**Product:** inline spinner, a casting lure for trout and perch. Reeled in, a blade spins round the lure's own axis and its flash draws the fish to the hook behind it.

**Who needs it and why**
- Anglers on lakes and rivers who cast from the bank with light rods.
- They lose lures often, so they want one that works from the first cast and is cheap to replace.

**Market**
- 200,000 a year, one size.
- A cheap product: between two answers that work, cost decides.
- It sells on sight: bright and shiny, with some fine detail.

**Size and mass**
- 6 to 8 g, to suit light casting rods.
- No longer than 70 mm overall, to fit a tackle box compartment.

**In the water**
- The blade spins at any speed through the water from 0.5 to 2 m/s.
- Spinning passes as little twist as possible to the line.
- The hook follows a turning fish: at least 40° of swing each way.

**Loads**
- Used on lines up to 6 kg breaking strength, with the reel's drag set to a third of that. A steady 20 N pull from line to hook, even on a single point, leaves no lasting bend.
- When a snag is pulled until the line breaks (about 60 N), the lure stays in one piece.
- After a drop of 1.5 m on to stone the blade still spins.

**Fits**
- Takes a knotted line, or a snap of wire up to 1 mm thick.

**Environment and safety**
- Fresh water, outdoors, often put away wet. No rust.
- Apart from the hook, no ends that catch line, weed or fingers.

**Open**
- Processes and suppliers.

**Design reasoning**

**What pulls on the lure**

1. Two loads matter, and they differ greatly.
   - The fish: 6 kg × 9.81 / 3 = 20 N, from line to hook.
   - The water on the blade: at 2 m/s, with about 460 mm² face-on and a drag coefficient of 1.2, it is 0.5 × 1000 × 2² × 1.2 × 0.00046 = 1.1 N.

   So one piece of wire carries the fish, and everything that spins is light and loose on it.

**One wire from line to hook**

2. The shaft is one 0.6 mm stainless spring steel 301 wire. Its front is a line eye, 2.0 mm inside, closed by 2.6 wraps. Its rear is a hook loop, 3.1 mm outside.

3. The loop could be closed by wraps too, but that needs a second wrapping operation and a separate stop for the weight. Instead the wire returns forward through the weight, and its end is bent down ahead of the nose. The weight holds both legs together, so the loop cannot spread. Loop and tail hold the weight.

4. The line eye decides the wire size. If the wraps gave no help, it would bend like an open hook:
   - Moment: 20 N × 1.3 mm = 26 N·mm.
   - Section modulus: π × 0.6³ / 32 = 0.0212 mm³, so 1,230 MPa.
   - With a curvature factor of 1.21 and 71 MPa of direct pull, about 1,550 MPa.

   The hard-drawn wire yields near 1,700 MPa. The hook loop has a slightly smaller radius and sees less. In 0.5 mm wire the same eye sees about 2,000 MPa before curvature, and fails. The 1,550 MPa is an upper estimate; I expect 1,100 to 1,200 MPa, to be confirmed by pull tests.

**Letting the blade fold and stand out**

5. The blade must lie back in the cast and stand out when towed. Threaded straight on the wire, a 0.5 mm blade lying at 5° would need a slot of 0.6 / sin 5° + 0.5 / tan 5° = 12.6 mm. A separate clevis lets a round 2.4 mm hole do the job.

6. The clevis is 0.2 mm brass C260, folded double into a bow with an eye at the foot of each leg. The eyes bear on 1.2 mm or more of wire; holes pierced in a single strap would bear on 0.2 mm edges. Each eye is 0.8 mm inside. Its flanks close at 35° a side to a 0.2 mm gap, which the wire cannot enter. Since tan 35° = 0.70 is well above a friction coefficient of 0.3, a knock cannot wedge the wire there.

7. The blade is 0.5 mm brass C260, 34.5 × 17.6 mm, dished about 2.3 mm deep at its widest. Its convex face is painted and its hollow face is bright. Folded back, its tip reaches about 49 mm from the front of the lure. The points of a trailing hook begin at about 50.5 mm.

**Keeping twist out of the line**

8. Drag pushes the clevis's square rear leg against a bearing bead with a 1.9 mm face. Friction torque on that face is at most 1.1 N × 0.3 × 0.95 mm = 0.3 N·mm. A face as wide as the 6.7 mm body could give 3.5 times that.

9. Behind the bearing bead come a flared cone and a round bead, all loose on the wire. If grit holds one face, the next can turn. The round bead rests on the rounded bend of the tail, where a flat-ended piece would bear on one side and tilt. The clevis has 3.95 mm of travel between wraps and bearing bead.

**Seven grams in a short body**

10. The body is brass C360, 6.7 mm across and 15.1 mm long: about 437 mm³ × 8.5 g/cm³ = 3.7 g. The blade adds 2.0 g and the rest about 1.2 g.
    - Cast zinc would save 0.8 g and leave the lure only just above 6 g.
    - A plain 4.5 mm body of equal volume would be 31 mm long and make the lure about 75 mm, over the limit.

11. The 1.5 mm bore takes two legs that measure 1.22 mm together. Countersinks at both ends make room for the wire's bends. A helical groove, 0.4 mm wide at 1.2 mm pitch, gives the fine detail.

**Making 200,000 a year**

- **Shaft:** bent on a wire former. This asks for one wire size, with straights, arcs and one coil. Tail, eye and wraps are closed during assembly.
- **Clevis:** a ring is blanked, folded, tumbled and plated gold over nickel. Jaws then crease the leaves shut over a mandrel, which sizes both eyes in line. This asks for ductile strip and gentle radii.
- **Blade:** pierced and blanked to net size, then cupped, tumbled and painted. A shallow dish needs no trim afterwards. The hole keeps 0.9 mm of metal round it.
- **Bearing bead, cone and body:** turned and drilled from free-cutting bar, tumbled and polished. The body's groove runs out through both end tapers, so the tool needs no stopping point.

**Bought parts**

- Round brass lure bead, 2.4 mm (3/32 inch) with a 0.8 mm hole, gold on nickel.
- Barbed treble hook No. 6, hardened and black nickel plated. Hook numbers are not a standard, so it is ordered by length (about 18.7 mm), wire (0.85 mm) and gape.

**Threading order**

1. Start with the shaft, its rear loop bent and both legs straight.
2. Thread the hook along the wire into the loop.
3. Pinch the legs together and push the body over both, nose forward.
4. Bend the short leg down tight on the nose and trim it.
5. Thread on the round bead, the cone with its wide end first, and the bearing bead.
6. Slip the blade over the clevis's rear leg and up on to the bow, convex face forward. Thread both eyes on to the wire.
7. Form the line eye, wrap the end and trim it, then round it and press it down.
8. Check the spin, pull-test samples and guard the hook.

**Check against the brief**

- **Mass, 6 to 8 g:** met, about 7 g.
- **Length, 70 mm:** met, 59.6 mm, or about 60.3 mm with the hook drawn back in its loop.
- **Bright look with detail:** met, with polished brass, gold, a painted blade and the grooves.
- **Line or 1 mm snap:** met, 2.0 mm opening.
- **Hook swing, 40°:** met, 45° each way.
- **Spin from 0.5 to 2 m/s:** to be tested. I estimate a start near 0.3 m/s.
- **Little line twist:** to be tested. The friction torque above leaves out the eyes' rubbing on the wire.
- **20 N without lasting bend:** to be tested. The shaft isn't yet shown to pass: if the wraps give no help it has only about 9% in hand, on a yield strength that the wire's supplier must confirm. If pull tests show a lasting bend, the wire must be thicker. One prong of 0.75 mm wire would see 20 N × 4 mm / 0.041 mm³ = about 1,950 MPa, close to what hardened hook wire bears, and past the 1,700 MPa or so at which it starts to bend for good. So the hook is of 0.85 mm wire: 20 N × 4 mm / 0.060 mm³ = about 1,330 MPa, for 0.1 g more. The bend's curvature, its forged flats and the direct pull raise that to about 1,500 MPa.
- **60 N in one piece:** to be tested. I expect nothing to part, but the lure will be damaged: eye and loop bend for good from somewhere between 22 and 30 N, and a single prong straightens near 58 N. Thicker wire is the first remedy, but it needs larger bores.
- **Drop of 1.5 m:** to be tested.
- **No rust:** to be tested. Brass and stainless steel suit fresh water; the carbon steel hook relies on its plating.
- **No catching ends:** to be tested. The tail ends 2.7 mm from the main leg's axis and the cone's rim is at 2.9 mm, so the end lies 0.2 mm inside the rim. A tail 0.7 mm longer would stand 0.5 mm beyond it, where weed may catch. The 60 N test must show that the short tail holds. The trimmed end of the wraps is exposed, and left square it could scratch the fingers that tie the line. It is rounded and pressed down on the main leg, one more step for each lure, and is still to be tried with line, weed and fingers.
- **Cheap:** not costed.

One more point is open: a hook that swings forward in the cast can still reach the blade and keep it from spinning. Casting trials must show whether it catches there; if it does, the blade must be shorter.

design.py (build123d, millimetres) builds the pieces and their assembly, and ends with product, the parts list, where each made piece names the folder of its shop programs. Its other words: bodies: what moves as one, the first standing still; joints: a tree, each at 0 in the pose drawn; stops: copies that meet at the end of a range; order: each copy with the way it comes from, and how far; show: about six seconds of the product at work; stands: false if it is held, hung or bolted down; mounted: what a wall, door or bench holds; set: formed after fitting; slack: loose by nature, but captive; along: threaded on before the wire is fixed; carries: the load of its use; yearly: how many are made in a year; spec: the ratings, loads, sizes and flows of such a product; turn: leaves its place by turning.

FILE: design.py
"""Inline spinner lure, 7 g. The shaft lies along x, with the tip of the line eye at x = 0."""
from math import acos, atan, cos, degrees, pi, radians, sin, sqrt, tan

from build123d import *


# Shaft; radii are to the wire's centre
WIRE = 0.6
LAY = WIRE + 0.02  # centre to centre, where the wire lies against itself
EYE_R, EYE_NECK, EYE_KINK_R = 1.3, 45, 0.8
WRAP_X, WRAPS = 3.55, 2.6
LOOP_X, LOOP_R = 41.45, 1.25
LOOP_NECK, LOOP_KINK_R = 30, 1.2  # the loop's shoulders and the return leg lie inside the body
TAIL_X, TAIL_R, TAIL_DROP = 25.15, 1.6, 2.7  # the tail ends inside the cone's rim
AXIS_Z = 8  # height of the main leg

# Clevis: a ring of strip, folded double round the wire and creased shut above it, so that each leg ends in an eye
CLEVIS_X, CLEVIS_TILT = 9.95, 35
BOW_R, BOW_RISE, BAND = 2.6, 1.3, 1.2
LEG_SLOPE, TOE = 50, 4.5
STRIP, FOLD_D = 0.2, 0.8
CREASE, CREASE_R, LEAF_GAP = 35, 0.3, 0.2  # the eye's flanks close too steeply to grip the wire, which cannot enter the gap
FLANK = ((FOLD_D + STRIP) / 2 * cos(radians(CREASE)) - (CREASE_R + STRIP / 2) * (1 - cos(radians(CREASE)))
         - (LEAF_GAP + STRIP) / 2) / sin(radians(CREASE))

# Blade: x runs from the hole to the tip
HOLE, NOSE_R, NOSE_ANGLE, BLADE_TIP = 2.4, 2.1, 126, 32.4
BLADE_EDGE = [(4, 5.3), (10, 7.8), (17, 8.8), (24, 8.1), (29, 6.2), (31.4, 3.6)]
SHEET, CROWN_X, DISH_ALONG, DISH_ACROSS = 0.5, 15, 70, 18  # thickness, crown and radii of the dish
BLADE_AT, BLADE_FLARE = (11.6, -1.45, 1.7), 48.5
BLADE_PITCH, BLADE_ROLL = 6, 15

# Beads; profiles are (x, diameter)
PASSAGE = 0.8
BEAD_FACE, END_PLAY = 1.9, 0.01
BEARING_X, BEARING_L, BEARING_D, BEARING_LAND = 16.5, 3.3, 3.3, 0.5
BEARING_PROFILE = [(0, BEAD_FACE), ((BEARING_L - BEARING_LAND) / 2, BEARING_D),
                   ((BEARING_L + BEARING_LAND) / 2, BEARING_D), (BEARING_L, BEAD_FACE)]
CONE_L, CONE_D, CONE_RIM, CONE_BACK, CONE_BACK_D = 3.65, 5.8, 0.35, 0.3, 4.4
STEP_X, STEP_FRONT, STEP_ROOT, STEP_REAR = 1.4, 3.7, 3.1, 4.4
STEP_W = 0.5
CONE_PROFILE = [(0, BEAD_FACE), (STEP_X, STEP_FRONT), (STEP_X, STEP_ROOT), (STEP_X + STEP_W, STEP_ROOT), (STEP_X + STEP_W, STEP_REAR),
                (CONE_L - CONE_BACK - CONE_RIM, CONE_D), (CONE_L - CONE_BACK, CONE_D), (CONE_L, CONE_BACK_D)]
BALL_D, BALL_L = 2.4, 2.2  # the stock 3/32 inch lure bead
CONE_X = BEARING_X + BEARING_L + END_PLAY
BALL_X = CONE_X + CONE_L + END_PLAY

# Body
BODY_X, BODY_L, BODY_D = 25.65, 15.1, 6.7
NOSE_L, NOSE_D, REAR_L, REAR_D = 1.1, 3.4, 0.8, 5.7
BODY_PROFILE = [(0, NOSE_D), (NOSE_L, BODY_D), (BODY_L - REAR_L, BODY_D), (BODY_L, REAR_D)]
LEAD, GROOVE_W, GROOVE_DEPTH = 1.2, 0.4, 0.45
BORE, NOSE_SINK, REAR_SINK = 1.5, 2.55, 3.75  # the bore for both legs, and the countersinks in which tail and loop seat

# Treble hook: x runs from the centre of its eye
HOOK_X, HOOK_DROP, HOOK_TILT = 42.6, 0.6, 1
HOOK_WIRE, PRONGS = 0.85, 3
HOOK_EYE_R = 1.35
SHANK_X, SHANK_TAPER, SHANK_OFFSET = 2.6, 0.7, 0.45
BEND_X, BEND_R, POINT_TURN = 12.5, 4, 3
SPEAR_L, POINT_L = 0.8, 3.5
FORGED_X, FORGED_T = 8.8, 0.7  # from here round the bend to the point, each prong is forged flat on both sides
BARB_SET, BARB_L, BARB_R, BARB_ANGLE = 0.6, 1.2, 0.22, 42

# Motion and load
PULL = 20  # newtons
TRAVEL = BEARING_X - CLEVIS_X - BOW_R  # of the clevis, from the wraps to the bearing bead
SWING_AT, SWING_AXIS, SWING = (11.2, -1.1, AXIS_Z + 2.1), (-0.47, 0.09, -0.88), 68  # to where the blade runs, convex face forward


def shaft_path():
    """The wire's centre line: tail, return leg, hook loop, main leg, line eye, wraps."""
    neck, lead_angle = radians(LOOP_NECK), atan(1 / (2 * pi))
    loop = Vector(LOOP_X, 0, -LAY / 2)
    loop_kink = LOOP_X - LOOP_R / sin(neck) + LAY / 2 / tan(neck)
    low, high = (loop + Vector(-sin(neck), 0, side * cos(neck)) * LOOP_R for side in (-1, 1))
    eye = Vector(EYE_R + WIRE / 2, 0, 0)
    eye_kink = eye.X + EYE_R / sin(radians(EYE_NECK))
    eye_start, eye_end = eye + Vector(0, 0, EYE_R).rotate(Axis.Y, EYE_NECK), eye - Vector(0, 0, EYE_R)
    # From the foot of the eye, one arc climbs behind the main leg and meets the wraps at a tangent
    turn_in = Vector(WRAP_X - sqrt(EYE_R**2 - LAY**2) * (1 + sin(lead_angle)) / cos(lead_angle), 0, -EYE_R)
    wrap_start = Vector(0, 0, -1).rotate(Axis.X, degrees(acos(LAY / EYE_R)))
    wraps = Plane((WRAP_X, 0, 0), x_dir=wrap_start, z_dir=(1, 0, 0)) * Helix(LAY, LAY * WRAPS, LAY)
    with BuildLine() as path:
        FilletPolyline((TAIL_X, 0, -TAIL_DROP), (TAIL_X, 0, -LAY), (loop_kink, 0, -LAY), low, radius=[TAIL_R, LOOP_KINK_R])
        ThreePointArc(low, loop + Vector(LOOP_R, 0, 0), high)
        FilletPolyline(high, (loop_kink, 0, 0), (eye_kink, 0, 0), eye_start, radius=[LOOP_KINK_R, EYE_KINK_R])
        ThreePointArc(eye_start, eye - Vector(EYE_R, 0, 0), eye_end)
        Line(eye_end, turn_in)
        TangentArc(turn_in, wraps @ 0, tangent=(1, 0, 0))
        add(wraps)
    return path.wire()


def wire_along(path):
    with BuildPart() as wire:
        with BuildSketch(Plane(path @ 0, z_dir=path % 0)):
            Circle(WIRE / 2)
        sweep(path=path)
    return wire.part


def make_shaft():
    path = shaft_path()
    with BuildPart() as shaft:
        add(wire_along(path))
        with Locations(min(path @ 0, path @ 1, key=lambda end: end.X)):  # the trimmed end of the wraps is rounded
            Sphere(WIRE / 2 - 0.02)
    return shaft.part


def clevis_outline():
    """The band of the bow and its legs, seen square to the leaves."""
    slope, foot = radians(LEG_SLOPE), BOW_RISE + FOLD_D
    with BuildSketch(Plane.XZ.shift_origin((0, 0, BOW_RISE))) as outline:
        for radius, mode in ((BOW_R, Mode.ADD), (BOW_R - BAND, Mode.SUBTRACT)):
            with BuildLine():
                bow = CenterArc((0, 0), radius, 0, 90 + LEG_SLOPE)
                Polyline(bow @ 1, (-radius / sin(slope) - foot / tan(slope), -foot), (radius, -foot), bow @ 0)
            make_face(mode=mode)
    return outline.sketch


def make_clevis():
    """The wire runs along x through both eyes, and the bow stands toward +z."""
    with BuildPart() as clevis:
        with BuildSketch(Plane.YZ):
            with BuildLine():
                fold = CenterArc((0, 0), (FOLD_D + STRIP) / 2, 180 - CREASE, 180 + 2 * CREASE)
                for end, turn in ((fold @ 0, CREASE), (fold @ 1, -CREASE)):
                    flank = PolarLine(end, FLANK, 90 - turn)
                    crease = JernArc(flank @ 1, flank % 1, CREASE_R + STRIP / 2, turn)
                    PolarLine(crease @ 1, BOW_RISE + BOW_R, 90)
                offset(amount=STRIP / 2)
            make_face()
        extrude(amount=TOE, both=True)
        extrude(clevis_outline(), amount=FOLD_D, both=True, mode=Mode.INTERSECT)
    return clevis.part


def blade_outline():
    with BuildSketch() as outline:
        with BuildLine():
            nose = CenterArc((0, 0), NOSE_R, NOSE_ANGLE, 360 - 2 * NOSE_ANGLE)
            Spline(nose @ 1, *[(x, -y) for x, y in BLADE_EDGE], (BLADE_TIP, 0), *BLADE_EDGE[::-1], nose @ 0,
                   tangents=(nose % 1, nose % 0), tangent_scalars=(1, 1))
        make_face()
    return outline.sketch


def dish(depth, thickness):
    """A layer of the barrel form to which the blade is dished, from `depth` below its convex face."""
    crown = DISH_ALONG - sqrt(DISH_ALONG**2 - CROWN_X**2)
    spindle = Axis((0, 0, crown - DISH_ACROSS), (1, 0, 0))
    with BuildPart() as layer:
        with BuildSketch(Plane.XZ):
            with BuildLine():
                upper, lower = (CenterArc((CROWN_X, crown - DISH_ALONG), DISH_ALONG - d, 68, 44) for d in (depth, depth + thickness))
                Line(upper @ 0, lower @ 0)
                Line(upper @ 1, lower @ 1)
            make_face()
        revolve(axis=spindle, revolution_arc=120)
    return layer.part.rotate(spindle, -60)


def make_blade():
    """The origin is the hole's centre on the convex face, which looks toward +z."""
    with BuildPart() as blade:
        add(dish(0, SHEET))
        with BuildSketch(Plane.XY.offset(-5)):
            add(blade_outline())
        extrude(amount=10, mode=Mode.INTERSECT)
        Hole(HOLE / 2)
    return blade.part


def turned(profile, bore):
    """A drilled piece along x."""
    with BuildPart() as piece:
        with BuildSketch():
            Polygon((0, bore / 2), (profile[-1][0], bore / 2), *[(x, d / 2) for x, d in reversed(profile)], align=None)
        revolve(axis=Axis.X)
    return piece.part


def make_bearing_bead():
    return turned(BEARING_PROFILE, PASSAGE)


def make_cone():
    return turned(CONE_PROFILE, PASSAGE)


def make_round_bead():
    with BuildPart() as bead:
        with BuildSketch():
            with Locations((BALL_L / 2, 0)):
                Circle(BALL_D / 2)
            with Locations((0, PASSAGE / 2)):
                Rectangle(BALL_L, BALL_D, align=Align.MIN, mode=Mode.INTERSECT)
        revolve(axis=Axis.X)
    return bead.part


def make_body():
    root = BODY_D / 2 - GROOVE_DEPTH
    with BuildPart() as groove:  # one turn, right-handed
        with BuildLine():
            Helix(LEAD, LEAD, root)
        with BuildSketch(Plane.XZ):
            with Locations((root, 0)):
                Rectangle(2 * GROOVE_DEPTH, GROOVE_W, align=(Align.MIN, Align.CENTER))
        sweep(is_frenet=True)
    with BuildPart() as body:
        add(turned(BODY_PROFILE, BORE))
        for mouth, sink in ((Plane.ZY, NOSE_SINK), (Plane.YZ.offset(BODY_L), REAR_SINK)):
            with Locations(mouth):
                CounterSinkHole(BORE / 2, sink / 2, counter_sink_angle=90)
        for k in range(round(BODY_L / LEAD)):
            add(Plane((k * LEAD, 0, 0), x_dir=(0, 0, 1), z_dir=(1, 0, 0)) * groove.part, mode=Mode.SUBTRACT)
    return body.part


def make_treble_hook():
    r, sharp, standing = HOOK_WIRE / 2, 0.02, (Align.CENTER, Align.CENTER, Align.MIN)
    with BuildPart() as prong:
        with BuildLine():
            shank = Line((SHANK_X, -SHANK_OFFSET), (BEND_X, -SHANK_OFFSET))
            bend = JernArc(shank @ 1, shank % 1, BEND_R, -180 - POINT_TURN)
            spear = PolarLine(bend @ 1, SPEAR_L, 180 - POINT_TURN)
        with BuildSketch(Plane(shank @ 0, z_dir=shank % 0)):
            Circle(r)
        sweep()
        with Locations(Plane(spear @ 1, z_dir=spear % 1)):
            Cone(r, sharp, POINT_L, align=standing)
        with Locations(Plane(spear @ 1 + (spear % 1) * BARB_SET, z_dir=-(spear % 1).rotate(Axis.Z, BARB_ANGLE))):
            Cone(BARB_R, sharp, BARB_L, align=standing)
        with BuildSketch(Plane.XY.offset(FORGED_T / 2), Plane.XY.offset(-FORGED_T / 2 - r)):
            with Locations((FORGED_X, HOOK_WIRE)):
                Rectangle(3 * BEND_R, 3 * BEND_R, align=(Align.MIN, Align.MAX))
        extrude(amount=r, mode=Mode.SUBTRACT)
    with BuildPart() as hook:
        Torus(HOOK_EYE_R, r)
        with Locations(Plane.YZ.offset(HOOK_EYE_R)):  # the neck, and the braze between the shanks
            Cylinder(r - sharp, BEND_X - HOOK_EYE_R, align=standing)
        with Locations(Plane.YZ.offset(SHANK_X - SHANK_TAPER)):
            Cone(r, SHANK_OFFSET + r - sharp, SHANK_TAPER, align=standing)
        for k in range(PRONGS):
            add(prong.part.rotate(Axis.X, k * 360 / PRONGS))
    return hook.part


def on_shaft(x, drop=0):
    return Location((x, 0, AXIS_Z - drop))


if __name__ == "__main__":
    blade_pose = Location(BLADE_AT) * Rot(90, 0, BLADE_FLARE) * Rot(0, BLADE_PITCH, 0) * Rot(-BLADE_ROLL, 0, 0)
    assembly = Compound(children=[
        on_shaft(0) * make_shaft(),  # Shaft-1
        on_shaft(CLEVIS_X) * Rot(CLEVIS_TILT, 0, 0) * make_clevis(),  # Clevis-1
        on_shaft(0) * blade_pose * make_blade(),  # Blade-1
        on_shaft(BEARING_X) * make_bearing_bead(),  # Bearing bead-1
        on_shaft(CONE_X) * make_cone(),  # Cone-1
        on_shaft(BALL_X) * make_round_bead(),  # Round bead-1
        on_shaft(BODY_X, LAY / 2) * make_body(),  # Body-1
        on_shaft(HOOK_X, HOOK_DROP) * Rot(0, -HOOK_TILT, 0) * make_treble_hook(),  # Treble hook-1
    ])


def rider(name, x, travel, *ahead):
    """The joint of a piece that spins and slides on the wire, once the blade has swung out and the beads `ahead` have gone forward."""
    return {"name": name, "type": "turn-slide", "on": "shaft", "moves": name, "at": [x, 0, AXIS_Z], "axis": [1, 0, 0], "range": travel,
            "after": {"blade.turn": SWING, **{f"{bead}.slide": -TRAVEL for bead in ahead}}, "holds_by": "load"}


product = {
    "name": "Inline spinner fishing lure, 7 g",
    "yearly": 200000,
    "pieces": {
        "Shaft": {"folder": "shaft", "material": "stainless spring steel 301", "finish": "stainless steel", "set": True},
        "Clevis": {"folder": "clevis", "material": "brass C260", "finish": "gold"},
        "Blade": {"folder": "blade", "material": "brass C260", "finish": "#9a8794 paint", "inside": "brass"},
        "Bearing bead": {"folder": "bearing_bead", "material": "brass C360", "finish": "polished brass"},
        "Cone": {"folder": "cone", "material": "brass C360", "finish": "polished brass"},
        "Round bead": {"bought": "brass lure bead 2.4 mm (3/32 inch), 0.8 hole, gold on nickel", "material": "brass", "finish": "gold", "grams": 0.05},
        "Body": {"folder": "body", "material": "brass C360", "finish": "polished brass"},
        "Treble hook": {"bought": "treble hook No. 6, 0.85 mm wire, barbed, hardened and black nickel plated", "material": "spring steel",
                        "finish": "blackened steel", "grams": 0.35},
    },
    # The body is seated between loop and tail and goes with the shaft; only friction keeps it from turning
    "bodies": {"shaft": ["Shaft-1", "Body-1"], "clevis": ["Clevis-1"], "blade": ["Blade-1"], "hook": ["Treble hook-1"],
               "bearing bead": ["Bearing bead-1"], "cone": ["Cone-1"], "round bead": ["Round bead-1"]},
    "joints": [
        rider("clevis", CLEVIS_X, [0, TRAVEL]),
        rider("bearing bead", BEARING_X + BEARING_L / 2, [-TRAVEL, 0]),
        rider("cone", CONE_X + CONE_L / 2, [-TRAVEL, 0], "bearing bead"),
        rider("round bead", BALL_X + BALL_L / 2, [-TRAVEL, 0], "bearing bead", "cone"),
        {"name": "blade", "type": "ball", "on": "clevis", "moves": "blade", "at": SWING_AT, "axis": SWING_AXIS, "slack": True},
        {"name": "hook", "type": "ball", "on": "shaft", "moves": "hook", "at": [LOOP_X, 0, AXIS_Z - LAY / 2], "axis": [0, 1, 0], "slack": True},
    ],
    "stops": [{"joint": "clevis.slide", "at": 0, "between": ["Clevis-1", "Shaft-1"]},
              {"joint": "clevis.slide", "at": TRAVEL, "between": ["Clevis-1", "Bearing bead-1"]}],
    "order": [
        {"put": ["Shaft-1"]},  # with its loop open and both legs straight
        {"put": ["Treble hook-1"], "from": [-1, 0, 0], "travel": 80},
        {"put": ["Body-1"], "along": "Shaft-1"},  # over both legs, pinched together; pushed home, and the tail is bent tight on its nose
        *[{"put": [copy], "from": [-1, 0, 0], "travel": 60} for copy in ("Round bead-1", "Cone-1", "Bearing bead-1")],
        {"group": "rotor", "steps": [  # the blade is slipped over the clevis's rear leg and turned up on to the bow
            {"put": ["Clevis-1"]},
            {"put": ["Blade-1"], "turn": {"at": [11.2, -0.65, AXIS_Z + 1.3], "axis": [-0.52, 0.67, -0.53], "angle": 84},
             "path": [[0.3, 0.6, -1], [0, 4.6, -6.6]]}]},
        {"put": ["@rotor"], "from": [-1, 0, 0], "travel": 60},  # then the eye is formed, wrapped and trimmed
    ],
    "show": [{"move": {"blade.turn": SWING}, "seconds": 1},
             {"move": {"clevis.slide": TRAVEL, "clevis.turn": 360, "hook.turn": 45}, "seconds": 1.2, "steady": True},
             {"move": {"clevis.turn": 1080, "hook.turn": -45}, "seconds": 1.8, "steady": True},
             {"move": {"clevis.turn": 2160, "hook.turn": 0}, "seconds": 2.2, "steady": True}],
    "stands": False,
    "mounted": ["Shaft-1"],  # nothing holds it rigidly: it is towed by its eye, on the line
    # A fish pulls until the reel's drag slips, which is set to a third of the line's strength: 6 kg at most with this lure.
    "carries": [{"on": ["Treble hook-1"], "newtons": PULL, "way": [1, 0, 0]}],
    "spec": {"size": [59.6, None, None], "grams": 7, "use": "held, outdoor, wet", "drop_mm": 1500,
             "loads": [{"on": "Treble hook-1", "newtons": PULL, "way": [1, 0, 0],  # the same pull, in the bend of one prong
                        "at": [HOOK_X + BEND_X + BEND_R, -SHANK_OFFSET - BEND_R, AXIS_Z - HOOK_DROP]}]},
}
